We plant greenhouse vegetables under contract and build our own machines. Our crews still set plug seedlings by hand, and I can't find enough people for next season. I want a battery-powered, walk-behind transplanter that takes the plugs out of the nursery tray itself and sets two rows on a raised bed, with one person walking behind. We'd build about 20 a year. Aim for under €20,000 each in parts and shop time.

The beds are 150 mm high and up to 700 wide at the foot, with 300 furrows between them. Rows should be 300 to 380 mm apart, with a plant every 300 to 350 along the row, 50 to 80 deep, and depth adjustable without tools. I need 5,000 plants an hour while it's running, not counting tray changes. Trays are 540 x 280 mm with 8 x 16 cells at 32 mm pitch, 42 deep, and weigh 4 kg full and wet. It has to run 2.5 hours on a charge, and our chargers are 48 V.

It must fit through a 1.5 m door and onto a trailer with 2.8 m of floor, up a 15 degree ramp, so keep it under 300 kg. One person has to turn it at the end of a bed without lifting it. Nothing may move once the operator lets go to change a tray, and I want an emergency stop at the handle and another where the trays go in. Greenhouses reach 40 °C, everything gets dew and soil on it, and the crews rinse the planting end with a hose.

---

**What the bed and the rate ask for**

The machine straddles a 150 mm bed, so no axle can cross low down. At 5,000 plants an hour in two rows, each planter makes 42 strokes a minute, and eight plugs must arrive every 5.8 s. The steepest pull is the ramp: at the 300 kg limit, 300 x 9.81 x (sin 15° + 0.05 rolling) = 910 N.

**Eight plugs at a time, then spread them**

I take a whole short row of eight plugs per trip. Taking the long row of 16 would halve the trips, but at the cups' 85.7 mm pitch the beam's hood would grow from 1.0 to 1.69 m and miss the door.

The tray's pitch is 32 mm, and a cup for a leafy plant needs about 80. Fixed grippers at 96 mm could pick every third cell, but a row would then take three trips of at least 2.2 s (623 mm each way at 1 m/s, plus 1 s to pick and release), or 6.7 s in all, which is too slow. So eight carriages on one rail close to 32 mm and open to 85.7. Lazy tongs keep them evenly spaced. The fourth is pinned, and one lead screw moves the outer one by 4 x (85.7 - 32) = 215 mm, which takes 1.8 s at 120 mm/s.

The spread runs while the gantry travels. A cycle is two spreads, 0.6 s to dip, grip and rise, and 0.4 s to release: 4.6 s, or about 6,200 plants an hour.

**Holding a wet plug**

Two needles enter each plug, leaning 4°. Over 30 mm of depth they lean 2.1 mm, less than the jaw's 3 mm stroke, so their whole length presses. Each jaw gives 11 N at 1.6 bar. About 94 mm below the guide that tilts the jaw with 1 N m, against the gripper's 1.3. A small air cylinder pushes the plug off over the cup.

**Gantry and tray above the frame**

The tray's working area is 1.02 m long. Ahead of the frame it would make the machine about 3.0 m long, so it lies over the battery and air set. The tray steps under the grippers, so every row is picked on the same line, and it comes forward to be changed. That costs one more module than a fixed tray.

Transfer and lift are pairs of bought belt modules, each pair on one cross shaft with one braked servo. The lifted parts come to about 11 kg, or 108 N; the lift gives 190 N continuously, leaving 7 m/s² to accelerate. The transfer gives 370 N; 25 kg at 5 m/s² needs 125.

**A loop of cups between feeder and planters**

The feeder delivers in batches and the planters take plants singly, so 24 cups on a loop lie between them. The cups are the pins of their own chain, with 3 mm acetal links cut by laser. The rows lie four pitches apart, 343 mm, so both funnels line up with cups at every stop. Alternate cups have their flaps turned round, and each table gap opens one kind only. The stepper's 12 N m gives 12 / 0.112 = 107 N of chain pull.

**Planting while the machine keeps moving**

A 52 mm crank drives each planter's lower arm, 300 mm long, at its middle, so the duckbill's stroke is about 4 x 52 = 208 mm. At 80 mm depth the bill is in the soil for some 153° of the turn, during which the machine travels 136 mm. With a fixed arm pivot it would tear a slot that long. I carry the pivot on two rockers, so the bill also moves backward: at the bottom by 2π x 52 = 327 mm per turn, against 320 of travel. Two parallel arms keep it upright.

One motor turns both cranks, set 180° apart. Its 42 N m gives about 42 / 0.104 = 400 N at mid-stroke. That load sits 42 mm inboard of the arms and tilts them with 17 N m, so the pivots get sealed double-row bearings. A cam and wire open the stainless jaws about 50 mm.

**Wheels, steering and depth**

Two wheel motors would need two drives. To hold the price I use one 800 W motor with a transaxle and two steering clutch-brakes. A chain case outside each wheel brings the drive down. Each wheel gets 150 N m, so the pair pushes with 2 x 150 / 0.27 = 1,110 N. At the 300 N m peak the 10B chain pulls 300 / 0.0533 = 5.6 kN of its 22, and the half shaft carries 300 x 11 / 21 = 157 N m through a 215 N m coupling. The front runs on trailing castors, so braking one wheel turns the machine. Their cross tube is S355, 40 x 40 x 4; at peak thrust on one castor I estimate 125 MPa.

The cases swing about the half shafts, so the chain drive is unaffected by height. A self-locking 6 kN cylinder swings them. Its worst place is fully lowered: 6 kN x 155 / 490 = 1.9 kN on the rear wheels, 65 % of the weight at the 300 kg limit.

A roller feels the bed and the cylinder follows its angle sensor. A hand lever turns the sensor's housing by 12°; 50 to 80 mm of depth uses about 11.5° of that, since the frame pitches as it sinks. Tilted press wheels close the soil behind each plant.

**Making twenty a year**

- **Frame:** sawn 40 x 40 x 3 tube and laser-cut plate, mostly in S235, welded. Welding holds only about 3 mm, so twelve seats for the transfer and feed modules are milled, drilled and tapped in one set-up afterwards.
- **Chain cases:** 80 halves a year don't pay for a die, so they are milled from 6061 plate. Two dowels, one in a hole and one in a slot, align the bearing seats without fighting over their spacing.
- **Fingers, funnels and housings:** nylon powder printing, which needs no tools.
- **Cups:** injection-moulded PP. A mould for 480 cups a year is expensive, and so is the one for the lugged tyres. Both must be spread over several seasons.

**Power, cables and heat**

The battery is 48 V, 40 Ah. The positive lead to the 48 V drives passes an isolator, a breaker and a contactor, then one fuse per drive. Gantry cables and the air hose run in a drag chain of 75 mm radius, 7.5 times the thickest cable.

The cabinet loses 120 W. Sealed, with 0.8 m² of wall passing about 5.5 W/m²K, the air inside would run 27 K above the greenhouse. A filtered fan moving 35 m³/h carries off another 11 W/K, which keeps the rise near 120 / (11 + 4.4) = 8 K.

Letting go of a switch at the left grip brakes the drives, then cuts their power 0.3 s later. A dump valve on the air set shuts off the tank and empties the valve block as soon as the switch opens.

**Assembly and service**

Weld and machine the frame, then fit the handle, planter drive, cup table, planters and press wheels. Running gear, cup loop, cabinet, tray feed and gantry follow; controls and harness come last. Case chains are tensioned by two screws from below, and a cap on each case gives access to press out the half shaft.

**Check against the brief**

The gantry's guards and gate, asked for below, aren't in the model yet. They hold up its release.

- **Bed and furrows:** met. There is 821 mm between the castor axles' ends, and the wheel axles end at 614 from the centre, inside the furrow's edge at 650.
- **Rows and spacing:** met, 343 mm within 300 to 380 and 320 within 300 to 350.
- **Depth 50 to 80 mm:** met by geometry, without tools, with 11.5 of the lever's 12° once the sensor is set to mid-range; to be tested in soil.
- **5,000 plants an hour:** 6,200 by calculation; to be tested.
- **Tray:** met. The pan is 544 x 285 mm inside, with 45 under the two lips that hold the tray during the pull, and the feed's 480 mm stroke covers 15 steps of 32.
- **Door and trailer:** met, 1,289 mm wide against 1,500 and 2,538 long against 2,800.
- **Under 300 kg:** estimated 250, though a sum over the parts comes nearer 287; to be weighed with the guards and gate on, as is the rear axle's share.
- **Ramp:** met on drive force, 1,110 N against 910; tyre grip to be tested.
- **Turning by one person:** to be tested.
- **2.5 hours at 48 V:** 1,920 Wh / 700 W = 2.7 h, a thin margin that rests on an estimated draw; to be tested. It takes 91 % of a new battery, so an aged one will fall short unless the draw proves lower or a larger battery is fitted. The buyer must also say whether the 48 V chargers suit lithium iron phosphate.
- **Emergency stops:** both fitted, reach not shown. The buttons are on the console and at the cabinet's front. The front one sits 0.56 m behind the machine's front end, below the drag chain's trough; if a person loading a tray can't reach it at once, it must move forward. Both stop the drives and open the dump valve, whose limits the next point gives.
- **Nothing moves after letting go:** missed in part. The hold-to-run switch brakes the drives and cuts their power, but with the air left on, a gripper jaw or pusher could still make a stroke. So the dump valve shuts off the tank and empties the valve block as soon as the switch or a stop button opens. The valves keep their power and the controller holds them as they are, or they would switch and move a jaw with the air that is left. A pusher that is down will still spring up once; that stays a miss unless double-acting pushers without a spring replace these, or the buyer agrees to it. The jaws lose their pressure too, so plugs on their needles may drop; that has to be tested. The time to empty has to be measured, and with it whether a valve switches as its pilot air goes.
- **40 °C, dew and rinsing:** about 48 °C in the cabinet; to be tested. At the rinsed end the planter motor, cup motor, bed sensor and cup sensor have no protection class in the model yet; one that stands a hose must be specified. The fan's inlet filter won't stand a direct jet, so a shallow hood of 1 mm stainless sheet covers it. It opens forward, away from the hose, and stays 3 mm above the pivot block's screws. Through its mouth of 66 x 27 mm, 35 m³/h enters at 5.5 m/s, which costs the fan at least 17 Pa and so some of its flow. At half the flow the rise would be 120 / (5.5 + 4.4) = 12 K, or 52 °C in the cabinet; the fan's flow has to be measured with it fitted, and the units' ratings checked against the result. The outlet faces forward already and needs none.
- **€20,000:** not costed; parts and shop time must be summed before release. One traction motor, one planter motor and bought linear modules serve it.

Weak spots: a tray lasts only 64 x 0.32 = 20 m of bed, about 90 s at the target rate. The crank suits 320 mm spacing; at 350 the bill drags more. Even at 320 it shifts some 35 mm between entering and leaving the soil at full depth; if plants then lean in the soil trial, the crank and rockers must change. The gantry is open, so a bystander has only the stop buttons while the operator holds the switch. It needs fixed guards round its travel and, where the tray goes in, a gate whose switch stops the drives and empties the valve block, just as letting go does. By the sum over the parts, 300 - 287 = 13 kg is left for them.

design.py (build123d, millimetres) builds the pieces and their assembly, and ends with product, the parts list, where each made piece names the folder of its shop programs. Its other words: bodies: what moves as one, the first standing still; joins: how the copies of a body hold; joints: a tree, each at 0 in the pose drawn; stops: copies that meet at the end of a range; loops: pins that close a linkage; couples: gears, screws, belts and cables; followers: pushed along until they touch; rolls: how it runs on the floor; springs: their two ends; cables: drawn only; order: each copy with the way it comes from, and how far; show: about six seconds of the product at work; along: threaded on before the wire is fixed; carries: the load of its use; yearly: how many are made in a year; spec: the ratings, loads, sizes and flows of such a product; drives: what moves each axis; tools: tool points with their payload. Part 1 of 7:

FILE: design.py
"""Two-row walk-behind seedling transplanter with an eight-gripper feeder.

x runs across to the right, y forward, z up. The origin lies in the furrow under the rear axle.
It is drawn raised, its press wheels just touching a bed 150 high. At work the height cylinder lowers it
at the rear, about its castors, until the bed lifts the bed roller's underside to z = 181 to 203. The duckbills then go 50 to 80 deep,
the press wheels have risen by 47 to 82 of their 139, and the roller by 15 to 37 of its 79.
"""
import math
from collections import defaultdict
from contextlib import contextmanager
from functools import cache

from build123d import *


# ---- Frame
TUBE, TUBE_WALL, TUBE_R = 40, 3, 5
RAIL_X, RAIL_Z = 250, 340
REAR_Y, FRONT_Y, TOP_Z = 230, 910, 895
FRAME_X, DECK_Z, MID_Y = RAIL_X + TUBE / 2, RAIL_Z + TUBE / 2, (REAR_Y + FRONT_Y) / 2
TOP_BEAM_L, TUBE_BOSS = 884, {6: 12, 8: 16}  # welded-in bosses by their thread
MODULE_SEAT_D, MODULE_SEAT_H, WELD_STRAY = 16, 3, 3  # the welded frame holds its sizes to 3 each way
TOP_BEAM_Z = TOP_Z - MODULE_SEAT_H - TUBE / 2
DECK_W, DECK_T = 130, 10
SHELF_Y, SHELF_W, SHELF_T = 700, 300, 3
BATTERY, BATTERY_X, STRAP_PITCH, STRAP_HOLE_Y = (280, 230, 180), 60, 180, 135
BATTERY_PLAY, STRAP_W, PAD_T, PAD_SQUEEZE = 0.5, 25, 8, 2.5
AIR_X, AIR_HOLES = -160, [(x, y) for x in (-60, 60) for y in (-130, 130)]
SIDE_BAR_Z, SIDE_BAR_T = (610, 830), 8
CHEEK_X, LINK_T = 100, 8

# ---- Wheels and chain cases
WHEEL_D, WHEEL_W, WHEEL_X, LUGS, LUG_H = 540, 70, 455, 44, 14
RIM_D, RIM_W, RIM_T, HUB_D, HUB_L, SPOKES = 484, 60, 5, 50, 66, 3
RIM_RIB, SPOKE_R = 10, 25  # the ring under the rim, and its radius into the spokes
HUB_BOLT_Z = -20
CASE_X, CASE_HALF, CASE_L, CASE_R, CASE_WALL, CASE_EDGE = 550, 32, 491, (68, 46), 4, 8
CASE_LIP, INNER_LIP_T, OUTER_LIP_T = 12, 12, 4
DOWEL_PRESS_D, DOWEL_SLIP_D, DOWEL_SLOT = 4.97, 5.02, (6, 5.04)  # for the cases' ISO 2338 dowels of 5
CASE_PLUGS = [(165, 25), (285, -25)]  # level plug and grease nipple
CHAIN_ROOM, CASE_WELL = 14, ((110, 56), (405, 42))  # depth at the bearings; ends and radii of the deeper middle
CHAIN_PITCH, CHAIN_ROLLER, CHAIN_LINKS, TEETH = 15.875, 10.16, 78, (21, 11)  # ISO 606 10B-1, which pulls 2.8 of its 22 kN
CHAIN_H, CHAIN_W, CHAIN_Z, SPROCKET_T, SPROCKET_HUB = 14.7, (9.65, 18), -3, 9, (56, 38)
TOOTH_H, TOOTH_GAP = 4, (CHAIN_ROLLER / 2 + 0.06, 7.5, 8.4)  # radius of a roller's seat; so far out, the gap's radius
SHOE_R, SHOE_L, SHOE_H, SHOE_SOCKET, SHOE_SCREW_X = 150, 80, 20, 8, 25
AXLE_BEARING, INPUT_BEARING, SMALL_BEARING = (25, 52, 15), (20, 47, 14), (12, 28, 8)  # 6205, 6204, 6001
AXLE_D, AXLE_HOLE, SHAFT_D, SEAL, TIGHT = 30, 33, 20, (30, 47, 7), 0.01  # bearing seats are k6 and M7
BOSS_D, BOSS_T, BOSS_PCD, CAP_HOLES = 106, 18, 80, [(0, -33), (0, 33)]
SEAL_CAP_D, SEAL_CAP_T, SEAL_CAP_PCD, COLLAR_L = 82, 10, 64, 14
INPUT_SEAL, SEAT_SHOULDER, SPIGOT_L, SPIGOT_PLAY = (20, 30, 7), 5, 2.5, 0.05
PIVOT_Z, PIVOT_D, PIVOT_WALL, PIVOT_BORE, PIVOT_X0, FLANGE_T, FLANGE_PCD = 416, 40, 6, 40.4, 135, 10, 64
FLANGE_SOCKET = 3
BLOCK_X, BLOCK_W, BLOCK_L, BLOCK_BOLT = (150, RAIL_X), 30, 100, 35
HALF_SHAFT_X, KEY_L, HUB_KEYS = (93, 578), 25, (0, 180)  # each sprocket has two keys
COUPLING_X, COUPLING_L, COUPLING_KEY_L, COUPLING_KEY_Z = 92, 80, 32, 21
TRANSAXLE_HOLES = [(x, y) for x in (-90, 90) for y in (-42, 42)]
ROCK_TUBE, ROCK_PIN, ROCK_X, ROCK_T = Vector(0, 132), Vector(15, 180), 224.5, 10  # from the pivot
ACTUATOR_L, SWING = 341, (-22, 8)  # pin to pin as drawn
FRONT_AXLE_L, FRONT_AXLE_WALL, CASTOR_SEAT_T = 1020, 4, 10
LEG_BAR_X, LEG_BAR_Y, BAR_D, BAR_HOLE = (400, 610), 865, 24, 24.25
LEG_X, LEG_Y, LEG_Z, MARKER_TOP = 540, 835, (285, 410), 660
LEG_WALL, LEG_R, LEG_SLANT, LEG_SPLAY, LEG_FOOT, RADAR_SOCKET = 4.5, 60, 50, 22, 125, 20
FRONT_WHEEL_D, FRONT_WHEEL_W, FRONT_HUB_L = 250, 60, 64
CASTOR_Y, CASTOR_TRAIL, CASTOR_H, CASTOR_PLATE = 890, 55, RAIL_Z - TUBE / 2 - CASTOR_SEAT_T, (110, 140)
CASTOR_HOLES = [(x, y) for x in (-40, 40) for y in (-52.5, 52.5)]

# ---- Planters; points are (y, z)
CUP_PITCH = 85.7
ROW_X, PLANT_SPACING = 2 * CUP_PITCH, 320
CRANK_AT, CRANK_R, CRANK_ANGLE = Vector(-32, 524), 52, {1: 5, -1: 185}
ARM_L, ARM_DRIVE, ARM_W, END_LINK = 300, 150, 32, Vector(0, 90)
ROCKER_L, ROCKER_W, ROCKER_AT, ROCKER_STEP, KNEE = 145, 18, Vector(156, 375), Vector(40, 0), Vector(46, 32)
PLATE_X, ARM_T, ARM_GAP, PIN_D, CRANK_PIN_D = 196, 15, 1.5, 10, 14
LINK_BEARING, CRANK_BEARING, ROLLER_BEARING = (10, 26, 12), (15, 32, 13), (8, 16, 5)  # 3000, 3002, 688, all sealed and greased for life
LEVER_SEAT_D, ROLLER_SEAT_D = LINK_BEARING[1] - 0.025, ROLLER_BEARING[0] + 0.008  # N7 and m5
LINK_EYE_D, CRANK_EYE_D, EYE_SHOULDER, RING_LAND = 36, 48, 2, 2.3
PIVOT_BOSS_D, PIVOT_BOSS_L = 16, ARM_GAP + ARM_T - LINK_BEARING[2]
LINK_X = PLATE_X + LINK_T + ARM_GAP
LEVER_BOSS_L = 10  # the cam lever passes inboard of the knee's screws
CAM_X, CAM_BASE, CAM_TOP, CAM_NOSE, CAM_DWELL, ROLLER_D = 166, 36, 58, 18, (17, 114), 16
CAM_LEVER_AT, CAM_LEVER_L, CAM_TAIL, CAM_POST = Vector(112, 416), 170, Vector(33, -95), Vector(10, -23)
CRANK_HUB_D, CRANK_HUB_X, CRANK_BOLT_X = 36, 140, 154
GEARBOX_FOOT, GEARBOX_HOLES, BEARING_HOLES = 50, [(x, y) for x in (-54, 54) for y in (-35, 35)], 71
SPRING_TOP, SPRING_D, SPRING_WIRE, SPRING_GROOVE_R = Vector(30, 785), 28, 3, 10
SPRING_ROLLER_L, PIN_EASE = 7, 0.05
BALANCE_SPRING, RETURN_SPRING, JAW_SPRING = (50, 200), (60, 94), (24, 65)  # coils and free length
BILL_AT = Vector(-96, -125)  # middle of the duckbill's mouth, from the lower arm's pin
BILL_D, BILL_L, BILL_KNEE, BILL_TIP, BILL_T, BILL_OPEN = 78, 190, 48, 7, 1.5, 7.2
JAW_PIN, EAR_Y, EAR_T, WIRE_Z = Vector(30, 15), 53, 3, 115  # the wire travels 12.6 on an arm of 100, and pulls 190 N in the soil
COLLAR_DROP, JAW_POST, JAW_SPRING_Y, JAW_SPRING_D, JAW_SPRING_WIRE = 25, Vector(40, -11), 60.5, 13, 1.8
JAW_BUSH_D, JAW_BUSH_FLANGE = 10, 1
SWIVEL_D, SWIVEL_WIRE, SWIVEL_PLAY = 5, 2.5, 0.2  # a wire stop's stem; its wire lies so far from the lever
WIRE_D, SHEATH_D, ADJUSTER_OUT = 1.6, 5, 8  # control cables; each adjuster is drawn wound out by 5
WIRE_POST, WIRE_POST_T, SPRING_PEG = Vector(174, 246, 516.5), 12, Vector(-14, -78)  # the adjuster's seat, and from there the return spring's peg
CARRIER, CARRIER_Z, CARRIER_T = (130, 125), (55, 135), 3
CARRIER_SCREWS = [(-14, 84), (14, 84)]  # (x, z); they plug the holes through which the jaws are rinsed
FUNNEL, FUNNEL_H, SPOUT_D = (165, 120), 120, 70
FUNNEL_HOLES = [(x, y) for x in (-48, 48) for y in (-25, 25)]

# ---- Press wheels and bed roller
CROSS_ROD, CROSS_ROD_D, CROSS_ROD_X, SLEEVE_D = Vector(90, 380), 16, (-124, 350), 25
PRESS_D, PRESS_W, PRESS_WEB, PRESS_TILT, PRESS_AT = 135, 45, 24, 22, Vector(70, -426, 222)
YOKE_X, YOKE_Y, YOKE_Z, YOKE_D, YOKE_R, TRAIL_Z = 100, -512, (238, 394), 12, 18, 318
HANGER_Y, HANGER_TOP, GUIDE_Z, GUIDE_T, KNOB_H, PRESS_LIFT = -418, 820, 780, 6, 26, 15
HANGER_EYE, HANGER_EYE_D, HANGER_EYE_L = Vector(HANGER_Y, 338), 20, 9.6
PRESS_SPOKES, PRESS_WINDOW_D, PRESS_WINDOW_PCD = 12, 16, 86
BED_ROLLER_AT, BED_ROLLER_D, BED_ROLLER_X, FEELER_X, FEELER_LIFT = Vector(10, 196), 60, (92, 180), 210, 35
FEELER_STOP_R, FEELER_STOP_ANGLE, ROD_COLLAR_L, BED_SENSOR_X, BED_SENSOR_HOLES = 40, 190, 14, 282, [(-29, 0), (29, 0)]
TRAIL_D, TRAIL_R, FEELER_D, FEELER_R, DEPTH_D, DEPTH_R = 14, 60, 10, 15, 14, 30
DEPTH_LEVER, GATE_Z, GATE_T, FEELER_BOLT_X = [(322, 380), (385, 740), (432, 800)], 713, 5, 135  # (x, z)
GATE_X, GATE_BOLT, DEPTH_SWING = 355, Vector(28, 308), 6  # the friction bolt is measured from the cross rod

# ---- Handle
STEM_D, STEM_R, STEM_PATH, STEM_BOLT_Y = 42, 130, [(0, 205, RAIL_Z), (0, -110, RAIL_Z), (0, -528, 788)], (25, 180)
BAR_TUBE_D, BAR_R, BAR_AT, GRIP_X, GRIP_Y, GRIP_Z = 22, 45, Vector(-560, 817), 242, -1063, 976
STEM_PAD_T, STEM_BOLT_X = 12, 32
STEM_WALL, BAR_WALL, CROSS_TUBE_WALL, CROSS_TUBE_R = 5, 4, 3, 60
GRIP_D, GRIP_L, HAND_PIVOT, HAND_SQUEEZE = 30, 135, Vector(-903, 952), 22
NIPPLE, SHEATH_STOP = Vector(2, -20), Vector(30, -20)  # from the lever's pivot; it pulls the wire by 7.6
RUN_SWITCH, RUN_SWITCH_HOLES = (30, 96, 16), [(0, 10), (0, 64)]  # on the left lever bracket
GUSSET_HOLES = [Vector(-560, 765), Vector(-598, 795)]
CONSOLE_Y, CONSOLE_Z, CONSOLE_W, CONSOLE_R, CONSOLE_FRONT = -628, 831, 270, 116, 55
CONSOLE_HOLES = [(x, y) for x in (-124, 124) for y in (-85, 30)]
SPEED_LEVER_X, SPEED_PIVOT_Z, SPEED_ANGLE, SPEED_SWING = (-100, 62), 25, 10, 55
SPEED_LEVER_D, SPEED_LEVER_L = 10, 235
BOX, BOX_AT, BOX_H, BOX_SLOPE = (146, 96), (-204, -492), 143, 17
BOX_HOLES = [(x, y) for x in (-65, 65) for y in (-40, 40)]
STRIP_Y, STRIP_HOLES = 24, [(-44, 0), (44, 0)]
STOP_AT, DIAL_AT, METER_AT, BUTTONS_AT = (42, 14), (-46, -22), (-28, 19), [(x, -27) for x in (-14, 7, 28, 49)]
CROSS_TUBE_D, CROSS_TUBE_PATH, CROSS_TUBE_BOLTS = 28, [(49, -265, 437), (49, -625, 640), (-288, -625, 640)], [(x, y) for x in (18, 58) for y in (-25, 25)]

# ---- Cup loop
CUPS, STAR_POCKETS, RUN = 24, 8, 8
LOOP_X, LOOP_Y, LOOP_R = RUN * CUP_PITCH / 2, -115, CUP_PITCH / 2 / math.sin(math.pi / STAR_POCKETS)
TABLE_Z, TABLE_T, TABLE_R, TABLE_BAR_Y, TABLE_BOLT_Z = 861, 3, 158, -155, (795, TOP_BEAM_Z)
CUP_Z, CUP_H, CUP_FOOT_R, JOURNAL_D, JOURNAL_FLATS, JOURNAL_Z = 868.5, 131.5, 31.5, 76, 73, 73
CUP_LINK_D, CUP_LINK_T, EYE_D, RING_SEAT_D = 85, 3, 76.5, 72.4
EYE_SET = 0.2  # both eyes of a link are set toward each other, so that the pulled chain keeps its pitch within 0.11
TAKE_UP = (-3, 12)  # the idler's travel; a new chain needs 1.3, and 2 more when 20 K warmer
FLAP_PIN, FLAP_T, FLAP_TAB, FLAP_OPEN = Vector(33.7, -3.8), 3.2, 46, 60  # (y, z) under the cup
FLAP_PIN_D, FLAP_PIN_PLAY, CUP_EAR_PLAY, CUP_EAR_T = 2, 0.4, 0.1, 3
GAP, GAP_LEDGE, GAP_NOTCH = (-40, 150), 38, (-12, 52)  # along the travel from a funnel's middle; across, toward the flap's tab
RAMP_L, RAMP_ANGLE, RAMP_EDGE, FLAP_ON_RAMP = 116, 15, (-23, 5), 18.3  # its lifting edge lies so far across, at its tip and its root
STAR_D, STAR_T, STAR_Z, STAR_PCD, POST_X = 172, 6, 942, 40, (-200, 0, 200)
CUP_MOTOR_PCD, HUB_MARK_Z, HUB_SCREW_Z = 52, 10, 22
GUARD_D, GUARD_R, GUARD_Z, GUARD_POST_X = 8, 163, 945, (-45, 300)
GUARD_PAD_T, GUARD_SCREW_Y = 6, 18
COVER_R, COVER_Z, COVER_T, SHIELD_TILT, SHIELD_AT = 74, 1000.5, 2, 17, Vector(-66, 20)

# ---- Gantry
TRANSFER_X, TRANSFER_Y, TRANSFER_SIZE, TRANSFER = 390, 1440, (45, 45), (-135, 865)  # at the front stop the drag chain stays 12 from the cross shaft's coupling
POST_SIDE_X, POST_Y, LIFT_Z, LIFT_SIZE, LIFT = 332, 380, 1415, (60, 56), (-110, 20)
HEAD_L, SLIDER_L, SLIDER_T, BELT_LEAD, FOOT_T = 60, 100, 12, 100, 10
SLIDER_HOLES = [(x, y) for x in (-35, 35) for y in (-15, 15)]
POST_HOLES = [(x, y) for x in (-20, 20) for y in (-18, 18)]
FOOT_HOLES, FOOT_SINK = [(TRANSFER_X - POST_SIDE_X + y, x) for x, y in SLIDER_HOLES], 6.2
SERVO_HOLES = [(x, y) for x in (-48, -68) for y in (-14, 14)]
TRANSFER_Z = TOP_Z + TRANSFER_SIZE[1] / 2
FOOT_Z = TOP_Z + TRANSFER_SIZE[1] + SLIDER_T
MODULE_LUG, STUB_L, SYNC_D = 30, 25, 14
BEAM_Y, BEAM_T, BEAM_Z = 84, 6, 1300
HOOD_Y, HOOD_X, HOOD_Z, HOOD_DEEP, HOOD_T = 30, (-475, 527), (1226, 1392), 110, 1.5
HOOD_STEP, HOOD_NOTCH, HOOD_SLOTS = (276, 1165), (462, 1300), [(88, 1268), (118, 1248)]
PANEL_X, PANEL_Z, PANEL_STEP = 375, (1250, 1386), (213, 1180)
HOOD_HOLES = [(-366, 1372), (-85, 1372), (85, 1372), (366, 1372), (-366, 1262), (366, 1262)]
HOOD_POSTS = [*HOOD_HOLES, (452, 1296)]
GRIPPERS, FIXED_GRIPPER, CELL, GUIDE_RAIL_Z, GUIDE_RAIL_L, GUIDE_SCREW_X = 8, 3, 32, 1295, 660, range(-320, 321, 80)
CARRIAGE_HOLES, CARRIAGE_H, HANGER_T, HANGER_W = [(x, y) for x in (-5, 5) for y in (-7.5, 7.5)], 10, 3, 24
TONG_Z, TONG_L, LEAD_SCREW, SPREAD_MOTOR_X = 1255, 48, Vector(54, 1332), 464
GRIPPER_Z, NEEDLE_AT, NEEDLE_L, NEEDLE_ANGLE = 1122, Vector(9, 42, -68), 35, 4  # 30 deep a needle leans by 2.1, less than its stroke, so all of it presses on the plug
PUSHER_Y, PUSHER_TAB_Z, PUSHER_STROKE, PUSHER_FOOT_Z, HOSE_WAY = 27, -10, 35, -71.5, (9, 49)  # from the gripper's foot
TRAY, TRAY_CELLS, TRAY_Y, FEED_H, FEED_LUG = (280, 540, 42), (8, 16), 860, 36, 38
FEED_X = ((GRIPPERS - 1) / 2 - FIXED_GRIPPER) * CELL
RISER_T, RISER_SINK, PAN_T, PAN_LIP, LATCH_AT = 10, 5.5, 2, 11, Vector(96, -14)
TRAY_PLAY, PAN_LEAD = Vector(2.5, 2, 3), 60  # at each side, at each end and under the lips; the floor ahead of the walls
TRAY_RIB, RIB_NOSE, RIB_HOLES = (14, 520, 6), 25, [(0, y) for y in (-220, -70, 70, 220)]
PAN_HOLES = [(x, y) for x in (-20, 20) for y in (-CELL, CELL)]  # their screw heads lie between the tray's cells
TROUGH_X, TROUGH_Y, TROUGH_Z, TROUGH_W, TROUGH_H, TROUGH_T = 307, (212, 1378), TOP_BEAM_Z + TUBE / 2, 86, 16, 1.5
DRAG_R, DRAG_RUN, DRAG_ANCHOR_Y, DRAG_REACH = 75, 515, 840, 100  # the drag chain's bend, straight length, fixed end, and moving end from the post
CLAMP_H, CLAMP_HOLES, CLAMP_WAYS = 22, [(-33, 0), (33, 0)], (19.5, 6.5, -6.5, -19.5)
POST_CLAMP_Z, TOW_HOLES = 1150, [(x, z) for x in (-15, 15) for z in (1070, 1110)]

# ---- Cabinet; points are (y, z) from its middle
CABINET, CABINET_Z, CABINET_T, CABINET_BOLT_Y = (632, 430, 126), 670, 1.5, 285
WINDOW, WINDOWS_AT, RIM_WIDE, CABINET_RIM_T = (130, 95), [(215, 5), (215, -135)], 18, 3
DOOR_PLAY, GASKET_T, GASKET_GAP = 1, 6, 4
FLOOR_GLAND_AT = (-165, 95)  # along the cabinet and out from its back
FRONT_FITTINGS = {"Stop button": (52, 70), "Isolator": (-105, 70), "Charge socket": (-170, 70), "Gland": (0, 70)}  # up and out
ENTRY_AT, ENTRY_WAYS = [(-221, -170), (139, -170)], range(-63, 64, 18)
ENTRY_CUT, ENTRY_HOLES = (144, 22), [(-54, 19), (54, -19)]
FAN_AT, OUTLET_AT = (-40, -155), (130, 58)  # the fan in the back, and its outlet in the front end
FAN_S = 92  # side of the square frame
FAN_T = 25  # depth of the frame
FAN_P = 82.5  # pitch of the four screw holes
FAN_HOLE = 4.3  # screw hole
FAN_FL = 4  # thickness of each of the two flanges
FAN_BORE = 88.2  # air duct's inner diameter
FAN_HUB = 37  # rotor hub's diameter
FAN_BLADES = 7  # blades
FAN_ARMS = 4  # struts that hold the motor
FAN_ARM = 3  # depth of the struts
FAN_WIRE = 1.4  # lead's outer diameter
FILTER_SIZE, FILTER_T, FAN_HOLES = 100, 8, [(x * FAN_P / 2, y * FAN_P / 2) for x in (-1, 1) for y in (-1, 1)]
INLET_HOOD, INLET_HOOD_T = (-31, 35, 27), 1  # inside: its floor and roof from the fan's middle, and its depth over the filter
DRIP_STRIP = (30, 28)  # down the door, and back over its seam
PLATE_T, PLATE_GAP, PLATE_STUDS = 6, 4, [(s * CABINET_BOLT_Y, z) for s in (-1, 1) for z in (-25, 125)]  # the mounting plate
TERMINAL_PITCH, TERMINAL_ROWS = 7.5, (42, 32, 22)  # of the units' plugs; the rows' heights over the plate
BOARD, BOARD_AT, BOARD_HOLES = (100, 70), (-44, 145), [(x, y) for x in (-45, 45) for y in (-30, 30)]
BOARD_PLUGS = [(-32, -29), (-38, 0), (38, 0)]  # supply, inputs, valves
GEAR = {  # width, height, depth and places on the mounting plate
    "Controller": ((150, 90, 75), [(-200, 140)]),
    "Fuse block": ((24, 80, 60), [(-110, 140), (22, 140)]),
    "Converter": ((110, 90, 50), [(92, 140)]),
    "Distribution block": ((44, 80, 60), [(172, 140)]),
    "Contactor": ((54, 80, 70), [(225, 140)]),
    "Planter drive": ((45, 130, 90), [(-240, -5)]),
    "Traction drive": ((70, 130, 95), [(-170, -5)]),
    "Stepper drive": ((34, 118, 76), [(-100, -5), (-50, -5), (0, -5)]),
    "Servo drive": ((45, 130, 90), [(60, -5), (120, -5)]),
    "Height relay": ((36, 80, 60), [(165, -5)]),
    "Breaker": ((36, 80, 70), [(205, -5)]),
    "Charge fuse": ((36, 80, 60), [(245, -5)]),
}

STEEL, STRONG_STEEL, SHAFT_STEEL, SHEET_STEEL, STAINLESS = "mild steel S235", "structural steel S355", "steel C45", "steel DC01", "stainless steel 304"
ALLOY, SHEET_ALLOY, ACETAL = "aluminium 6061-T6", "aluminium 5052-H32", "acetal (POM)"
DARK, CREAM, GREEN, LIME, WHITE, GREY = "#2b2b2d paint", "#e4dacb paint", "#8fd052 paint", "#b9e066 paint", "#f4f4f6 paint", "#8b8d8a paint"
PALE, SLATE, ZINC, BRIGHT, BLACK = "#dbe8a6 paint", "#4c504f paint", "zinc steel", "aluminium", "black plastic"

X, Y, Z = Vector(1, 0, 0), Vector(0, 1, 0), Vector(0, 0, 1)
SIDES = {1: "right", -1: "left"}
CUT = Mode.SUBTRACT


# ======== Sizes that follow from the others

def polar(r, degrees):
    return Vector(r, 0).rotate(Axis.Z, degrees)


def heading(v):
    return math.degrees(math.atan2(v.Y, v.X))


def ring(pcd, count, start=0):
    return [tuple(polar(pcd / 2, start + 360 * k / count))[:2] for k in range(count)]


def meet(a, ra, b, rb, hand):
    """The pin that lies ra from a and rb from b, left (1) or right (-1) of the line from a to b."""
    span = (b - a).length
    return a + polar(ra, heading(b - a) + hand * math.degrees(math.acos((ra ** 2 + span ** 2 - rb ** 2) / (2 * ra * span))))


def chain_stretches(push):
    """The chain's way, clockwise from the top of the wheel's sprocket, with its lower run pushed in by the shoe: (pitches, start, end, sprocket)."""
    small, knee, up = SPROCKET_AT[1], Vector(CASE_L / 2, push - sum(PITCH_R) / 2), 90 - CHAIN_SLANT
    off = heading(knee - small) + math.degrees(math.acos(PITCH_R[1] / (knee - small).length))
    on = heading(knee) - math.degrees(math.acos(PITCH_R[0] / knee.length))
    corners = [polar(PITCH_R[0], up), small + polar(PITCH_R[1], up), small + polar(PITCH_R[1], off), knee, polar(PITCH_R[0], on)]
    wraps = ((360 + on - up) * TEETH[0] / 360, (up - off) * TEETH[1] / 360)
    return [((b - a).length / CHAIN_PITCH if k is None else wraps[k], a, b, k) for a, b, k in zip(corners, corners[1:] + corners[:1], (None, 1, None, None, 0))]


def taut_chain():
    """The shoe pushes a new chain in by about 15; the 44 more that its screws give take up 1 % of wear."""
    low, high = 0, 35
    for _ in range(24):
        push = (low + high) / 2
        low, high = (push, high) if sum(s[0] for s in chain_stretches(push)) < CHAIN_LINKS else (low, push)
    return chain_stretches(push)


def on_chain(pitches):
    """The point that lies so many pitches along the chain."""
    for length, a, b, k in CHAIN_WAY:
        if pitches <= length:
            return a + (b - a) * (pitches / length) if k is None else SPROCKET_AT[k] + (a - SPROCKET_AT[k]).rotate(Axis.Z, -360 * pitches / TEETH[k])
        pitches -= length


def station(k):
    """The middle of cup k from the middle of the loop; the rear run moves to the left, pulled by the driven star wheel."""
    half, k = divmod(k % CUPS, CUPS // 2)
    spot = Vector(LOOP_X - k * CUP_PITCH, -LOOP_R) if k <= RUN else Vector(-LOOP_X, 0) + polar(LOOP_R, (RUN - k) * 360 / STAR_POCKETS - 90)
    return -spot if half else spot


PITCH_R = [CHAIN_PITCH / 2 / math.sin(math.pi / n) for n in TEETH]
SPROCKET_AT = (Vector(), Vector(CASE_L, 0))
CHAIN_SLANT = math.degrees(math.asin((PITCH_R[0] - PITCH_R[1]) / CASE_L))
CASE_SLANT = math.degrees(math.asin((CASE_R[0] - CASE_R[1]) / CASE_L))
CHAIN_WAY = taut_chain()
CHAIN_RUN = CHAIN_WAY[0][0]
AXLE = Vector(0, WHEEL_D / 2)
CASE_ANGLE = math.degrees(math.asin((PIVOT_Z - AXLE.Y) / CASE_L))
PIVOT = AXLE + polar(CASE_L, CASE_ANGLE)
LEG_BAR_Z = CASTOR_H + CASTOR_SEAT_T + BAR_D / 2
BLOCK_H = PIVOT_Z - DECK_Z - DECK_T
CASE_SCREWS = [(-CASE_R[0] - 6.5, 0), (CASE_L + CASE_R[1] + 6.5, 0),
               *[(CASE_L * k / 3, s * (CASE_R[0] + (CASE_R[1] - CASE_R[0]) * k / 3 + 6.5)) for k in range(4) for s in SIDES]]
CASE_DOWELS = [(CASE_L * k, s * (CASE_R[0] + (CASE_R[1] - CASE_R[0]) * k + 6.5)) for k, s in ((0.1, 1), (0.9, -1))]
INNER_DOWELS = [(x, -y) for x, y in CASE_DOWELS]
DOWEL_LINE = heading(Vector(CASE_DOWELS[1]) - Vector(CASE_DOWELS[0]))
TRAIL_X, TRAIL_END = ROW_X - YOKE_X, Vector(YOKE_Y + YOKE_D / 2, TRAIL_Z)
HANGER_X = TRAIL_X + TRAIL_D / 2 - PIN_D / 2
ROD_COLLAR_X = (-CHEEK_X - LINK_T - 1.2 - ROD_COLLAR_L / 2, CROSS_ROD_X[1] - ROD_COLLAR_L / 2)
WIRE_Y = EAR_Y - EAR_T - SWIVEL_WIRE
PRESS_AXIS = Vector(-1, 0, 0).rotate(Axis.Y, PRESS_TILT)
TONG_ANGLE = math.degrees(math.acos(CUP_PITCH / 2 / TONG_L))
GRIPPER_X = [(k - FIXED_GRIPPER) * CUP_PITCH for k in range(GRIPPERS)]  # spread, they stand over the cups at rest
GUIDE_RAIL_X = sum(GRIPPER_X) / GRIPPERS
SPREAD = (GRIPPERS - 1 - FIXED_GRIPPER) * (CUP_PITCH - CELL)
HANGER_FACE = BEAM_Y - CARRIAGE_H - HANGER_T
LIFT_FACE = POST_Y - LIFT_SIZE[1] / 2 - SLIDER_T

# Centre lines of the bent rods and tubes
_bar = [(GRIP_X, GRIP_Y + 5, GRIP_Z), (GRIP_X, -800, GRIP_Z), (165, BAR_AT.X, BAR_AT.Y)]
BAR_PATH = _bar + [(-x, y, z) for x, y, z in _bar[::-1]]
_yoke = [tuple(PRESS_AT + PRESS_AXIS * 34), tuple(PRESS_AT - PRESS_AXIS * 62), (YOKE_X, YOKE_Y, YOKE_Z[0]), (YOKE_X, YOKE_Y, YOKE_Z[1])]
YOKE_PATH = _yoke + [(-x, y, z) for x, y, z in _yoke[::-1]]
TRAIL_PATH = [(0, CROSS_ROD.X - SLEEVE_D / 2, CROSS_ROD.Y), (0, 30, CROSS_ROD.Y), (0, HANGER_Y + 40, TRAIL_Z), (0, TRAIL_END.X, TRAIL_Z)]
LEG_WAY = (-Z).rotate(Axis.X, -LEG_SLANT)
LEG_PATH = [(0, 0, LEG_Z[1]), (0, 0, LEG_Z[0]), tuple(Z * LEG_Z[0] + LEG_WAY * LEG_FOOT)]
FEELER_L = (BED_ROLLER_AT - CROSS_ROD).length
FEELER_PATH = [(SLEEVE_D / 2, 0, FEELER_X), (FEELER_L, 0, FEELER_X), (FEELER_L, 0, BED_ROLLER_X[0] - 14)]
DEPTH_PATH = [(DEPTH_LEVER[0][0], 0, DEPTH_LEVER[0][1] + SLEEVE_D / 2), (DEPTH_LEVER[0][0], 0, DEPTH_LEVER[0][1] + 45), *[(x, 0, z) for x, z in DEPTH_LEVER[1:]]]


# ======== Features that many pieces share

PIECES = {}


def listed(entry):
    def register(make):
        slug = make.__name__.removeprefix("make_")
        PIECES[slug.replace("_", " ").capitalize()] = entry if "bought" in entry else {"folder": slug, **entry}
        return cache(make)
    return register


def made(material, finish, **more):
    """Lists a piece that the shop makes."""
    return listed({"material": material, "finish": finish, **more})


def bought(name, finish=None, grams=None, material="steel", **more):
    """Lists a piece that is bought; a standard part needs its name only."""
    return listed({"bought": name, **({"finish": finish, "grams": grams, "material": material} if finish else {}), **more})


COARSE = {3: 0.5, 4: 0.7, 5: 0.8, 6: 1, 8: 1.25, 10: 1.5, 12: 1.75, 16: 2}


def thread(d, start, end, male=False, pitch=None):
    return {"male": male, "d": d, "pitch": pitch or COARSE[d], "from": list(start), "to": list(end)}


def at(point, z=Z, x=None):
    """A place: its origin, the way of its z and the way of its x."""
    z = Vector(z).normalized()
    x = x or (Y if abs(z.X) > 0.9 else X)
    return Location(Plane(Vector(point), x_dir=Vector(x) - z * z.dot(Vector(x)), z_dir=z))


def outline(points, r=0, mode=Mode.ADD):
    """Sketch: a polygon with corners of radius r; a third number is that corner's own radius."""
    corners = [(p.X, p.Y, r) if isinstance(p, Vector) else (*p, r)[:3] for p in points]
    face = Face(Wire.make_polygon([c[:2] for c in corners]))
    for x, y, radius in corners:
        if radius:
            face = face.fillet_2d(radius, [face.vertices().sort_by_distance((x, y, 0))[0]])
    add(face if face.normal_at().Z > 0 else -face, mode=mode)


def panel(x0, x1, y0, y1, r=0, mode=Mode.ADD):
    """Sketch: a rectangle by its edges."""
    outline([(x0, y0), (x1, y0), (x1, y1), (x0, y1)], r, mode)


def holes(d, *centres):
    """Sketch: round holes."""
    with Locations(*centres):
        Circle(d / 2, mode=CUT)


def hull(*circles, mode=Mode.ADD):
    """Sketch: the taut outline round circles (centre, radius), given counter-clockwise."""
    circles = [(Vector(c), r) for c, r in circles]
    pairs = list(zip(circles, circles[1:] + circles[:1]))
    normals = [heading(b - a) - math.degrees(math.acos((ra - rb) / (b - a).length)) for (a, ra), (b, rb) in pairs]
    edges = []
    for k, ((a, ra), (b, rb)) in enumerate(pairs):
        came, goes = normals[k - 1], normals[k]
        edges += [Edge.make_three_point_arc(a + polar(ra, came), a + polar(ra, came + (goes - came) % 360 / 2), a + polar(ra, goes)),
                  Edge.make_line(a + polar(ra, goes), b + polar(rb, goes))]
    add(Face(Wire(edges)), mode=mode)


def folded(points, t):
    """Sketch: the section of sheet that lies left of the line through points, bent to an inside radius of its thickness."""
    points = [Vector(p) for p in points]
    ways = [(b - a).normalized() for a, b in zip(points, points[1:])]
    near, far = [], []
    for p, came, goes in zip(points, ways[:1] + ways, ways + ways[-1:]):
        turn = came.cross(goes).Z
        q = p + Z.cross(came + goes) * (t / (1 + came.dot(goes)))
        radii = (0, 0) if abs(turn) < 1e-6 else (2 * t, t) if turn > 0 else (t, 2 * t)
        near.append((p.X, p.Y, radii[0]))
        far.append((q.X, q.Y, radii[1]))
    outline(near + far[::-1])


def block(x0, x1, y0, y1, z0, z1, mode=Mode.ADD):
    with Locations(((x0 + x1) / 2, (y0 + y1) / 2, (z0 + z1) / 2)):
        Box(abs(x1 - x0), abs(y1 - y0), abs(z1 - z0), mode=mode)


def rod(d, start, end, mode=Mode.ADD):
    start, end = Vector(start), Vector(end)
    with Locations(at((start + end) / 2, end - start)):
        Cylinder(d / 2, (end - start).length, mode=mode)


def bore(d, start, end):
    rod(d, start, end, CUT)


def drilled(d, centres, z0, z1):
    for x, y, *_ in centres:
        bore(d, (x, y, z0), (x, y, z1))


def tapped(threads):
    for t in threads:
        bore(t["d"], t["from"], t["to"])


def turned(*profile):
    """A half section (r, z) revolved about z."""
    with BuildSketch(Plane.XZ) as half:
        outline(profile)
    revolve(half.sketch, Axis.Z)


def sleeve(outer, inner, z0, z1, edge=0):
    """A bar or tube along z, its ends chamfered by edge."""
    ro, ri = outer / 2, inner / 2
    out = [(ro - edge, z0), (ro, z0 + edge), (ro, z1 - edge), (ro - edge, z1)] if edge else [(ro, z0), (ro, z1)]
    back = [(ri + edge, z1), (ri, z1 - edge), (ri, z0 + edge), (ri + edge, z0)] if edge and ri else [(ri, z1), (ri, z0)]
    turned(*out, *back)


def square_tube(length, wall=TUBE_WALL):
    """Frame tube along z, about its middle."""
    with BuildSketch() as section:
        RectangleRounded(TUBE, TUBE, TUBE_R)
        RectangleRounded(TUBE - 2 * wall, TUBE - 2 * wall, TUBE_R - wall, mode=CUT)
    extrude(section.sketch, amount=length / 2, both=True)


def bent(path, d, radius, wall=0):
    """Rod or tube swept along path."""
    with BuildLine() as line:
        FilletPolyline(*path, radius=radius)
    with BuildSketch(Plane(path[0], z_dir=Vector(path[1]) - Vector(path[0]))) as section:
        Circle(d / 2)
        if wall:
            Circle(d / 2 - wall, mode=CUT)
    sweep(section.sketch, line.wire())


KEYS = {20: (6, 6, 3.5), 25: (8, 7, 4)}  # DIN 6885 by shaft: width, height, depth in the shaft


def keyseat(d, z, length=KEY_L, angles=(0,)):
    width, _, depth = KEYS[d]
    for a in angles:
        with BuildSketch(Plane(polar(d / 2 - depth, a) + Z * z, x_dir=Z, z_dir=polar(1, a))) as seat:
            SlotCenterToCenter(length, width)
        extrude(seat.sketch, amount=depth + 4, mode=CUT)


def keyed_bore(d, z0, z1, angles=(0,)):
    width, height, depth = KEYS[d]
    bore(d + 0.02, (0, 0, z0), (0, 0, z1))
    for a in angles:
        block(0, polar(d / 2 + height - depth + 0.3, a).X, -width / 2, width / 2, z0, z1, CUT)


# ======== Frame

@made(STEEL, DARK)
def make_side_rail():
    with BuildPart() as p:
        square_tube(FRONT_Y - REAR_Y - TUBE)
    return p.part


@made(STEEL, DARK)
def make_cross_member():
    with BuildPart() as p:
        square_tube(2 * FRAME_X)
    return p.part


UPRIGHT_Z = (DECK_Z + TOP_BEAM_Z - TUBE / 2) / 2


def upright(table, side_bars):
    with BuildPart() as p:
        square_tube(TOP_BEAM_Z - TUBE / 2 - DECK_Z)
        if table:
            bore(TUBE_BOSS[8], (0, -TUBE, TABLE_BOLT_Z[0] - UPRIGHT_Z), (0, TUBE, TABLE_BOLT_Z[0] - UPRIGHT_Z))
        for z in SIDE_BAR_Z if side_bars else ():
            bore(TUBE_BOSS[6], (-TUBE, 0, z - UPRIGHT_Z), (TUBE, 0, z - UPRIGHT_Z))
    return p.part


@made(STEEL, DARK)
def make_rear_right_upright():
    return upright(True, True)


@made(STEEL, DARK)
def make_rear_left_upright():
    return upright(True, False)


@made(STEEL, DARK)
def make_front_right_upright():
    return upright(False, True)


@made(STEEL, DARK)
def make_front_left_upright():
    return upright(False, False)


LUG_X = [x + s * lug for x, lug in ((FEED_X, FEED_LUG), (TRANSFER_X, MODULE_LUG), (-TRANSFER_X, MODULE_LUG)) for s in SIDES]


def top_beam(table):
    with BuildPart() as p:
        square_tube(TOP_BEAM_L)
        for x in LUG_X:
            bore(MODULE_SEAT_D, (0, -TUBE, x), (0, TUBE, x))
        bore(TUBE_BOSS[6], (0, -TUBE, TROUGH_X), (0, TUBE, TROUGH_X))
        for s in SIDES if table else ():
            bore(TUBE_BOSS[8], (-TUBE, 0, s * RAIL_X), (TUBE, 0, s * RAIL_X))
    return p.part


@made(STEEL, DARK)
def make_rear_top_beam():
    return top_beam(True)


@made(STEEL, DARK)
def make_front_top_beam():
    return top_beam(False)


def tube_boss(d):
    """Welded through both walls of a frame tube and ground flush; then tapped from z = 0."""
    with BuildPart() as p:
        sleeve(TUBE_BOSS[d], 0, -TUBE, 0)
        drilled(d, [(0, 0)], -2.5 * d, 0)
    return p.part


@made(STEEL, DARK)
def make_small_tube_boss():
    return tube_boss(6)


@made(STEEL, DARK)
def make_large_tube_boss():
    return tube_boss(8)


@made(STEEL, DARK)
def make_module_seat():
    """Welded through a top beam. On the finished frame all twelve are milled to one plane, and drilled and tapped to place, in one set-up."""
    with BuildPart() as p:
        sleeve(MODULE_SEAT_D, 0, -TUBE - MODULE_SEAT_H, 0)
        drilled(6, [(0, 0)], -15, 0)
    return p.part


def square_plug(wall):
    inside = TUBE - 2 * wall + 0.06
    with BuildPart() as p:
        with BuildSketch():
            RectangleRounded(TUBE, TUBE, TUBE_R)
        extrude(amount=5)
        chamfer(p.edges().group_by(Axis.Z)[-1], 1.5)
        with BuildSketch():
            RectangleRounded(inside, inside, TUBE_R - wall + 0.03)
            Rectangle(inside - 3.2, inside - 3.2, mode=CUT)
        extrude(amount=-13)
    return p.part


@bought("ribbed end plug for 40 x 40 x 3 tube", BLACK, 9, "LDPE")
def make_frame_plug():
    return square_plug(TUBE_WALL)


@bought("ribbed end plug for 40 x 40 x 4 tube", BLACK, 9, "LDPE")
def make_axle_plug():
    return square_plug(FRONT_AXLE_WALL)


@made(STEEL, DARK)
def make_actuator_beam():
    with BuildPart() as p:
        square_tube(2 * RAIL_X - TUBE)
        bore(5, (0, 0, 100), (0, -TUBE, 100))  # vent
    return p.part


ACTUATOR_AT = PIVOT + ROCK_PIN + Vector(ACTUATOR_L, 0)


@made(STEEL, DARK)
def make_actuator_tab():
    reach = FRONT_Y - TUBE / 2 - ACTUATOR_AT.X
    with BuildPart() as p:
        with BuildSketch():
            outline([(-13, -14, 12), (reach, -14), (reach, 14), (-13, 14, 12)])
            holes(10.2, (0, 0))
        extrude(amount=6)
    return p.part


@made(STEEL, DARK)
def make_deck():
    with BuildPart() as p:
        with BuildSketch():
            RectangleRounded(2 * FRAME_X - 10, DECK_W, 6)
            RectangleRounded(150, 84, 15, mode=CUT)
            with Locations(*ring(sum(BLOCK_X) - 10, 2)):
                RectangleRounded(56, 70, 15, mode=CUT)
            holes(8, *TRANSAXLE_HOLES, *[(s * x, t * BLOCK_BOLT) for x in BLOCK_X for s in SIDES for t in SIDES])
        extrude(amount=DECK_T)
    return p.part


@made(STEEL, DARK)
def make_shelf():
    with BuildPart() as p:
        with BuildSketch():
            RectangleRounded(2 * RAIL_X, SHELF_W, 6)
            panel(BATTERY_X - 100, BATTERY_X + 100, -70, 70, 20, CUT)
            holes(6.6, *[(BATTERY_X + s * STRAP_PITCH / 2, t * STRAP_HOLE_Y) for s in SIDES for t in SIDES], *[(AIR_X + x, y) for x, y in AIR_HOLES])
        extrude(amount=SHELF_T)
    return p.part


STEM_SEAT_Z = RAIL_Z - STEM_D / 2 - STEM_PAD_T - LINK_T


@made(STEEL, DARK)
def make_cheek():
    """Carries the crank shaft and the cross rod; drawn about the crank shaft."""
    back, front = REAR_Y - TUBE / 2, REAR_Y + TUBE / 2 - 6
    with BuildPart() as p:
        with BuildSketch():
            with Locations(-CRANK_AT):
                outline([(-10, STEM_SEAT_Z - 8, 10), (back, STEM_SEAT_Z - 8), (back, DECK_Z), (front, DECK_Z), (front, 400, 10), (10, 578, 20), (-88, 578, 20), (-88, 440, 20)])
            holes(30, (0, 0))
            holes(8, *ring(BEARING_HOLES, 2, 90))
            holes(CROSS_ROD_D + 2, CROSS_ROD - CRANK_AT)
            holes(8, CROSS_ROD - CRANK_AT + polar(FEELER_STOP_R, FEELER_STOP_ANGLE))
            hull((Vector(45, 490) - CRANK_AT, 30), (Vector(135, 440) - CRANK_AT, 14), mode=CUT)
        extrude(amount=LINK_T)
    return p.part


@made(STEEL, DARK)
def make_gearbox_bridge():
    with BuildPart() as p:
        with BuildSketch():
            Rectangle(2 * CHEEK_X, 100)
            holes(8, *GEARBOX_HOLES)
        extrude(amount=LINK_T)
    return p.part


@made(STEEL, DARK)
def make_stem_seat():
    with BuildPart() as p:
        with BuildSketch():
            panel(-CHEEK_X, CHEEK_X, 0, 205)
            panel(-75, 75, 60, 150, 15, CUT)
            holes(11, *[(s * STEM_BOLT_X, y) for s in SIDES for y in STEM_BOLT_Y])
        extrude(amount=LINK_T)
    return p.part


@made(STEEL, DARK)
def make_rocker_stand():
    """Drawn about the rear rocker's pivot."""
    with BuildPart() as p:
        with BuildSketch():
            with Locations(-ROCKER_AT):
                outline([(142, 352, 10), (210, 330), (210, DECK_Z), (234, DECK_Z), (234, 385, 8), (125, 434, 12), (95, 434, 12), (95, 402, 10)])
            holes(PIVOT_BOSS_D + 0.2, (0, 0), ROCKER_STEP, CAM_LEVER_AT - ROCKER_AT)
        extrude(amount=LINK_T)
    return p.part


def bearing_boss(length):
    """Welded into its plate from behind and then tapped. A screw clamps a bearing's inner ring on its nose."""
    r, nose = PIVOT_BOSS_D / 2, LINK_BEARING[0] / 2 + RING_LAND + 0.5
    with BuildPart() as p:
        turned((0, -LINK_T), (r - 1, -LINK_T), (r, 1 - LINK_T), (r, 0), (r + 2, 0), (r + 2, length - 1), (nose, length - 1), (nose, length), (0, length))
        drilled(LINK_BEARING[0], [(0, 0)], -LINK_T, length)
    return p.part


@made(STEEL, DARK)
def make_lever_boss():
    return bearing_boss(LEVER_BOSS_L)


@made(STEEL, DARK)
def make_rocker_boss():
    return bearing_boss(PIVOT_BOSS_L)


@made(STEEL, ZINC)
def make_pivot_boss():
    return bearing_boss(PIVOT_BOSS_L)


@made(STEEL, DARK)
def make_wire_post():
    with BuildPart() as p:
        with BuildSketch():
            outline([(-30, DECK_Z - WIRE_POST.Z), (-4, DECK_Z - WIRE_POST.Z), (0, -20), (0, 8, 2), (-12, 8, 2), (-12, -7), (-24, SPRING_PEG.Y + 8, 3)])
            holes(4, SPRING_PEG)
        extrude(amount=WIRE_POST_T / 2, both=True)
        bore(6, (-12, 0, 0), (0, 0, 0))
    return p.part


@made(STRONG_STEEL, DARK)
def make_front_axle():
    """The frame's front member, run out over the castors. The drives' peak thrust of 2.2 kN on one castor stresses it to 125 MPa; it yields at 6.3 kN."""
    with BuildPart() as p:
        square_tube(FRONT_AXLE_L, FRONT_AXLE_WALL)
    return p.part


@made(STRONG_STEEL, DARK)
def make_leg_bar():
    """Welded on a castor's seat; it carries only the front leg."""
    with BuildPart() as p:
        sleeve(BAR_D, 0, *LEG_BAR_X)
        bore(8.5, (0, -BAR_D, LEG_X), (0, BAR_D, LEG_X))
    return p.part


@made(STEEL, DARK)
def make_side_bar():
    with BuildPart() as p:
        with BuildSketch():
            RectangleRounded(FRONT_Y - REAR_Y + 30, 30, 4)
            with Locations(*ring(FRONT_Y - REAR_Y, 2)):
                SlotCenterToCenter(2 * WELD_STRAY, 7, mode=CUT)
            holes(6, *ring(2 * CABINET_BOLT_Y, 2))
        extrude(amount=SIDE_BAR_T)
    return p.part


@made(STEEL, DARK)
def make_battery_stop():
    """Stands on the shelf, one at each end of the battery."""
    with BuildPart() as p:
        with BuildSketch():
            outline([(-80, 0), (80, 0), (80, 25, 8), (-80, 25, 8)])
        extrude(amount=SHELF_T)
    return p.part


@made("foam", "black rubber")
def make_battery_pad():
    """Closed-cell EPDM; its strap squeezes it onto the battery."""
    with BuildPart() as p:
        with BuildSketch():
            Rectangle(STRAP_W, BATTERY[1] - 20)
        extrude(amount=PAD_T)
    return p.part


@made(SHEET_STEEL, ZINC)
def make_battery_strap():
    half, high, foot = BATTERY[1] / 2 + BATTERY_PLAY, BATTERY[2] + PAD_T - PAD_SQUEEZE, STRAP_HOLE_Y + 11
    with BuildPart() as p:
        with BuildSketch(Plane.YZ):
            folded([(-foot, 0), (-half, 0), (-half, high), (half, high), (half, 0), (foot, 0)], 2)
        extrude(amount=STRAP_W / 2, both=True)
        drilled(6.6, ring(2 * STRAP_HOLE_Y, 2, 90), 0, 2)
    return p.part


@bought("lithium iron phosphate battery 48 V 40 Ah with 80 A fuse, protection board and thermistor", BLACK, 18000, "ABS")
def make_battery():
    with BuildPart() as p:
        with BuildSketch():
            RectangleRounded(*BATTERY[:2], 10)
        extrude(amount=BATTERY[2])
        block(110, 136, 50, 90, BATTERY[2], BATTERY[2] + 18)  # keyed two-pole socket
    return p.part


@bought("oil-free compressor 24 V 120 W with 1.5 l tank, pressure switch, filter regulator and 24 V dump valve that empties the outlet when its power goes", SLATE, 5050)
def make_air_set():
    with BuildPart() as p:
        block(-70, 70, -140, 140, 0, 4)
        rod(90, (0, -120, 48), (0, 120, 48))
        block(-25, 25, -60, 60, 85, 110)
        rod(64, (0, -80, 135), (0, 50, 135))
        block(-28, 28, 50, 100, 105, 195)
        block(-20, 20, 100, 138, 115, 195)  # the dump valve
        rod(14, (19, 119, 135), (45, 119, 135))  # and its silencer
        drilled(6.6, AIR_HOLES, 0, 4)
    return p.part

# ======== Travel drive and height setting

@bought(TRANSAXLE := "brushless motor 48 V 800 W with 75:1 transaxle gearbox, two steering clutch-brakes and spring brake", SLATE, 13000, "die-cast aluminium")
def make_transaxle():
    motor = (-105, 70)
    with BuildPart() as p:
        with BuildSketch(Plane.YZ):
            hull(((0, 0), 45), ((-20, 40), 54), (motor, 58))
        extrude(amount=45, both=True)
        rod(110, (45, *motor), (165, *motor))
        rod(90, (-85, *motor), (-45, *motor))
        rod(56, (-50, 0, 0), (50, 0, 0))
        for s in SIDES:
            block(s * 30, s * 108, -54, 54, -BLOCK_H, 10 - BLOCK_H)
            block(s * 30, s * 44, -54, 54, -BLOCK_H, 0)
            bore(30.1, (s * 5, 0, 0), (s * 50, 0, 0))
            bore(61, (s * 9.95, 0, 0), (s * 25.05, 0, 0))
        drilled(9, TRANSAXLE_HOLES, -BLOCK_H, 10 - BLOCK_H)
    return p.part


@bought(TRANSAXLE, "steel", 400)
def make_transaxle_output():
    shoulder, key_z = COUPLING_X - COUPLING_L / 2, COUPLING_X - COUPLING_KEY_Z
    with BuildPart() as p:
        sleeve(30, 0, 5.1, shoulder)
        sleeve(60, 0, 10, 25)  # its clutch
        sleeve(SHAFT_D, 0, shoulder - 1, COUPLING_X - 1, 1)
        with Locations((0, 0, key_z)):
            add(key(SHAFT_D, COUPLING_KEY_L))
    return p.part


@bought("roller chain coupling 4012 in a greased cover, bores 20, keyways 6, 215 N m", BRIGHT, 900)
def make_chain_coupling():
    """Takes up what the half shaft is out of line with the transaxle; its two hubs and chain are drawn as one"""
    with BuildPart() as p:
        sleeve(36, 0, -COUPLING_L / 2, COUPLING_L / 2, 1)
        sleeve(69, 0, -22, 22, 5)
        for s in SIDES:
            keyed_bore(SHAFT_D, s * 0.8, s * COUPLING_L / 2)
    return p.part


@made(ACETAL, BLACK)
def make_pivot_block():
    """Half of a split plain bearing; the pivot tube lies along z."""
    with BuildPart() as p:
        block(-BLOCK_L / 2, BLOCK_L / 2, -BLOCK_H, 0, -BLOCK_W / 2, BLOCK_W / 2)
        Cylinder(PIVOT_BORE / 2, BLOCK_W, mode=CUT)
        for s in SIDES:
            bore(9, (s * BLOCK_BOLT, -BLOCK_H, 0), (s * BLOCK_BOLT, 0, 0))
    return p.part


@made(STEEL, ZINC)
def make_block_plate():
    with BuildPart() as p:
        with BuildSketch():
            RectangleRounded(BLOCK_L, BLOCK_W, 3)
            holes(9, *ring(2 * BLOCK_BOLT, 2))
        extrude(amount=DECK_T)
    return p.part


@made(STRONG_STEEL, ZINC)
def make_pivot_tube():
    with BuildPart() as p:
        sleeve(PIVOT_D, PIVOT_D - 2 * PIVOT_WALL, 0, CASE_X - CASE_HALF - FLANGE_T + FLANGE_SOCKET - PIVOT_X0)
    return p.part


def pivot_flange(stock):
    """Its spigot centres the chain case and holds the half shaft's seal; the face is cut square to the tube after welding."""
    r, socket_r, seat, top = FLANGE_PCD / 2 + 11, PIVOT_D / 2 + 0.1, INPUT_SEAL[1] / 2, FLANGE_T + SPIGOT_L
    spigot, way = (INPUT_BEARING[1] - SPIGOT_PLAY) / 2 - SEAT_SHOULDER, PIVOT_D / 2 - PIVOT_WALL - 0.5
    with BuildPart() as p:
        turned((socket_r, 0), (r, 0), (r, FLANGE_T + stock), (spigot, FLANGE_T + stock), (spigot, top - 0.5), (spigot - 0.5, top), (seat + 0.5, top), (seat, top - 0.5),
               (seat, top - INPUT_SEAL[2]), (way, top - INPUT_SEAL[2]), (way, FLANGE_SOCKET), (socket_r, FLANGE_SOCKET))
        drilled(8.5, ring(FLANGE_PCD, 6, 30), 0, top)
    return p.part


@made(STEEL, ZINC)
def make_pivot_flange():
    return pivot_flange(0)


@made(STEEL, ZINC)
def make_rock_lever():
    with BuildPart() as p:
        with BuildSketch():
            hull(((0, 0), 36), (ROCK_TUBE, 30))
            holes(PIVOT_BORE, (0, 0), ROCK_TUBE)
        extrude(amount=ROCK_T)
    return p.part


@made(STEEL, ZINC)
def make_rock_tube():
    with BuildPart() as p:
        sleeve(PIVOT_D, PIVOT_D - 2 * PIVOT_WALL, -ROCK_X - ROCK_T, ROCK_X + ROCK_T)
    return p.part


@made(STEEL, ZINC)
def make_rock_tab():
    with BuildPart() as p:
        with BuildSketch():
            hull(((0, 0), 28), (ROCK_PIN - ROCK_TUBE, 13))
            holes(PIVOT_BORE, (0, 0))
            holes(10.2, ROCK_PIN - ROCK_TUBE)
        extrude(amount=6)
    return p.part


@bought(ACTUATOR := "self-locking electric cylinder 24 V 4 A, 6 kN at 5 mm/s, 100 travel, with end switches", GREY, 2000, "die-cast aluminium")
def make_height_actuator():
    with BuildPart() as p:
        block(-14, 14, -14, 14, -14, 20)
        with BuildSketch(Plane.XY.offset(20)):
            hull(((0, 0), 26), ((46, 0), 26))
        extrude(amount=45)
        rod(46, (46, 0, 65), (46, 0, 157))
        rod(38, (0, 0, 65), (0, 0, 240))
        bore(25.1, (0, 0, 70), (0, 0, 240))
        block(-14, 14, -3.1, 3.1, -14, 17, CUT)
        bore(10.2, (0, -14, 0), (0, 14, 0))
    return p.part


@bought(ACTUATOR, "steel", 500)
def make_height_rod():
    with BuildPart() as p:
        rod(25, (0, 0, -200), (0, 0, 12))
        block(-14, 14, -3.1, 3.1, -16, 12, CUT)
        bore(10.2, (0, -14, 0), (0, 14, 0))
    return p.part


def case_outline(grow):
    hull(((0, 0), CASE_R[0] + grow), ((CASE_L, 0), CASE_R[1] + grow))


def case_half(lip):
    """The joint face, which takes flange sealant, lies on z = 0, the wheel axle at the origin. The chain runs in grease."""
    with BuildPart() as p:
        with BuildSketch():
            case_outline(0)
        extrude(amount=CASE_HALF)
        fillet(p.edges().group_by(Axis.Z)[-1], CASE_EDGE)
        with BuildSketch():
            case_outline(CASE_LIP)
        extrude(amount=lip)
        with BuildSketch():
            case_outline(-CASE_WALL)
        extrude(amount=CHAIN_ROOM, mode=CUT)
        with BuildSketch():
            hull(*[((x, 0), r) for x, r in CASE_WELL])
        extrude(amount=CASE_HALF - CASE_WALL, mode=CUT)
        for x, (_, outer, wide) in ((0, AXLE_BEARING), (CASE_L, INPUT_BEARING)):
            drilled(outer - TIGHT, [(x, 0)], 0, CHAIN_ROOM + wide)
            drilled(outer - 2 * SEAT_SHOULDER, [(x, 0)], 0, CASE_HALF)  # frees the inner ring, and centres the seal's housing
            with Locations((x, 0, CHAIN_ROOM + 0.25)):
                Cone(outer / 2 + 0.5, outer / 2, 0.5, mode=CUT)
    return p.part


def shoe_place():
    """The crown of the chain shoe, under the knee of the lower run; its y is square to the case's edge."""
    (_, start, knee, _), (_, _, end, _) = CHAIN_WAY[2:4]
    came, goes = (knee - start).normalized(), (end - knee).normalized()
    centre = knee + Z.cross(came + goes) * ((SHOE_R + CHAIN_H / 2) / (1 + came.dot(goes)))
    return Location(centre + polar(SHOE_R, 90 + CASE_SLANT), CASE_SLANT)


SHOE_AT = shoe_place()
SHOE_TO_EDGE = CASE_R[0] + CASE_LIP + SHOE_AT.position.dot(polar(1, 90 + CASE_SLANT))
SHOE_SCREWS = [SHOE_AT * at((s * SHOE_SCREW_X, -SHOE_TO_EDGE, -INNER_LIP_T / 2), -Y) for s in SIDES]


def inner_case(s):
    with BuildPart() as p:
        add(case_half(INNER_LIP_T))
        drilled(5, CASE_SCREWS, 0, INNER_LIP_T)
        drilled(8, [(CASE_L + x, y) for x, y in ring(FLANGE_PCD, 6, 30)], 0, CASE_HALF)
        drilled(6, ring(BOSS_PCD, 3, 60), 0, CASE_HALF)
        drilled(DOWEL_PRESS_D, INNER_DOWELS, 0, INNER_LIP_T)
        for seat in SHOE_SCREWS:
            bore(6, *[(v.X, -s * v.Y, -v.Z) for v in (seat.position, spot(seat, 0, 0, -CASE_LIP - CASE_WALL))])
    return p.part


@made(ALLOY, GREEN)
def make_right_inner_case():
    return inner_case(1)


@made(ALLOY, GREEN)
def make_left_inner_case():
    return inner_case(-1)


@made(ALLOY, GREEN)
def make_outer_case():
    """The rear dowel locates it in a round hole. The front one only clocks it, in a slot that points at the rear one."""
    with BuildPart() as p:
        add(case_half(OUTER_LIP_T))
        drilled(5.5, CASE_SCREWS, 0, OUTER_LIP_T)
        drilled(DOWEL_SLIP_D, CASE_DOWELS[:1], 0, OUTER_LIP_T)
        with BuildSketch():
            with Locations(CASE_DOWELS[1]):
                SlotOverall(*DOWEL_SLOT, rotation=DOWEL_LINE)
        extrude(amount=OUTER_LIP_T, mode=CUT)
        drilled(5, [*[(CASE_L + x, y) for x, y in CAP_HOLES], *ring(SEAL_CAP_PCD, 3, 60)], 0, CASE_HALF)
        drilled(6, CASE_PLUGS, 0, CASE_HALF)
    return p.part


@made(ALLOY, GREEN)
def make_case_cap():
    """Shuts the hole through which the half shaft is pressed out."""
    with BuildPart() as p:
        turned((0, 0), (40, 0), (40, 4), (39, 5), (26, 5), (24, 15), (21, 18), (0, 18))
        drilled(5.5, CAP_HOLES, 0, 5)
    return p.part
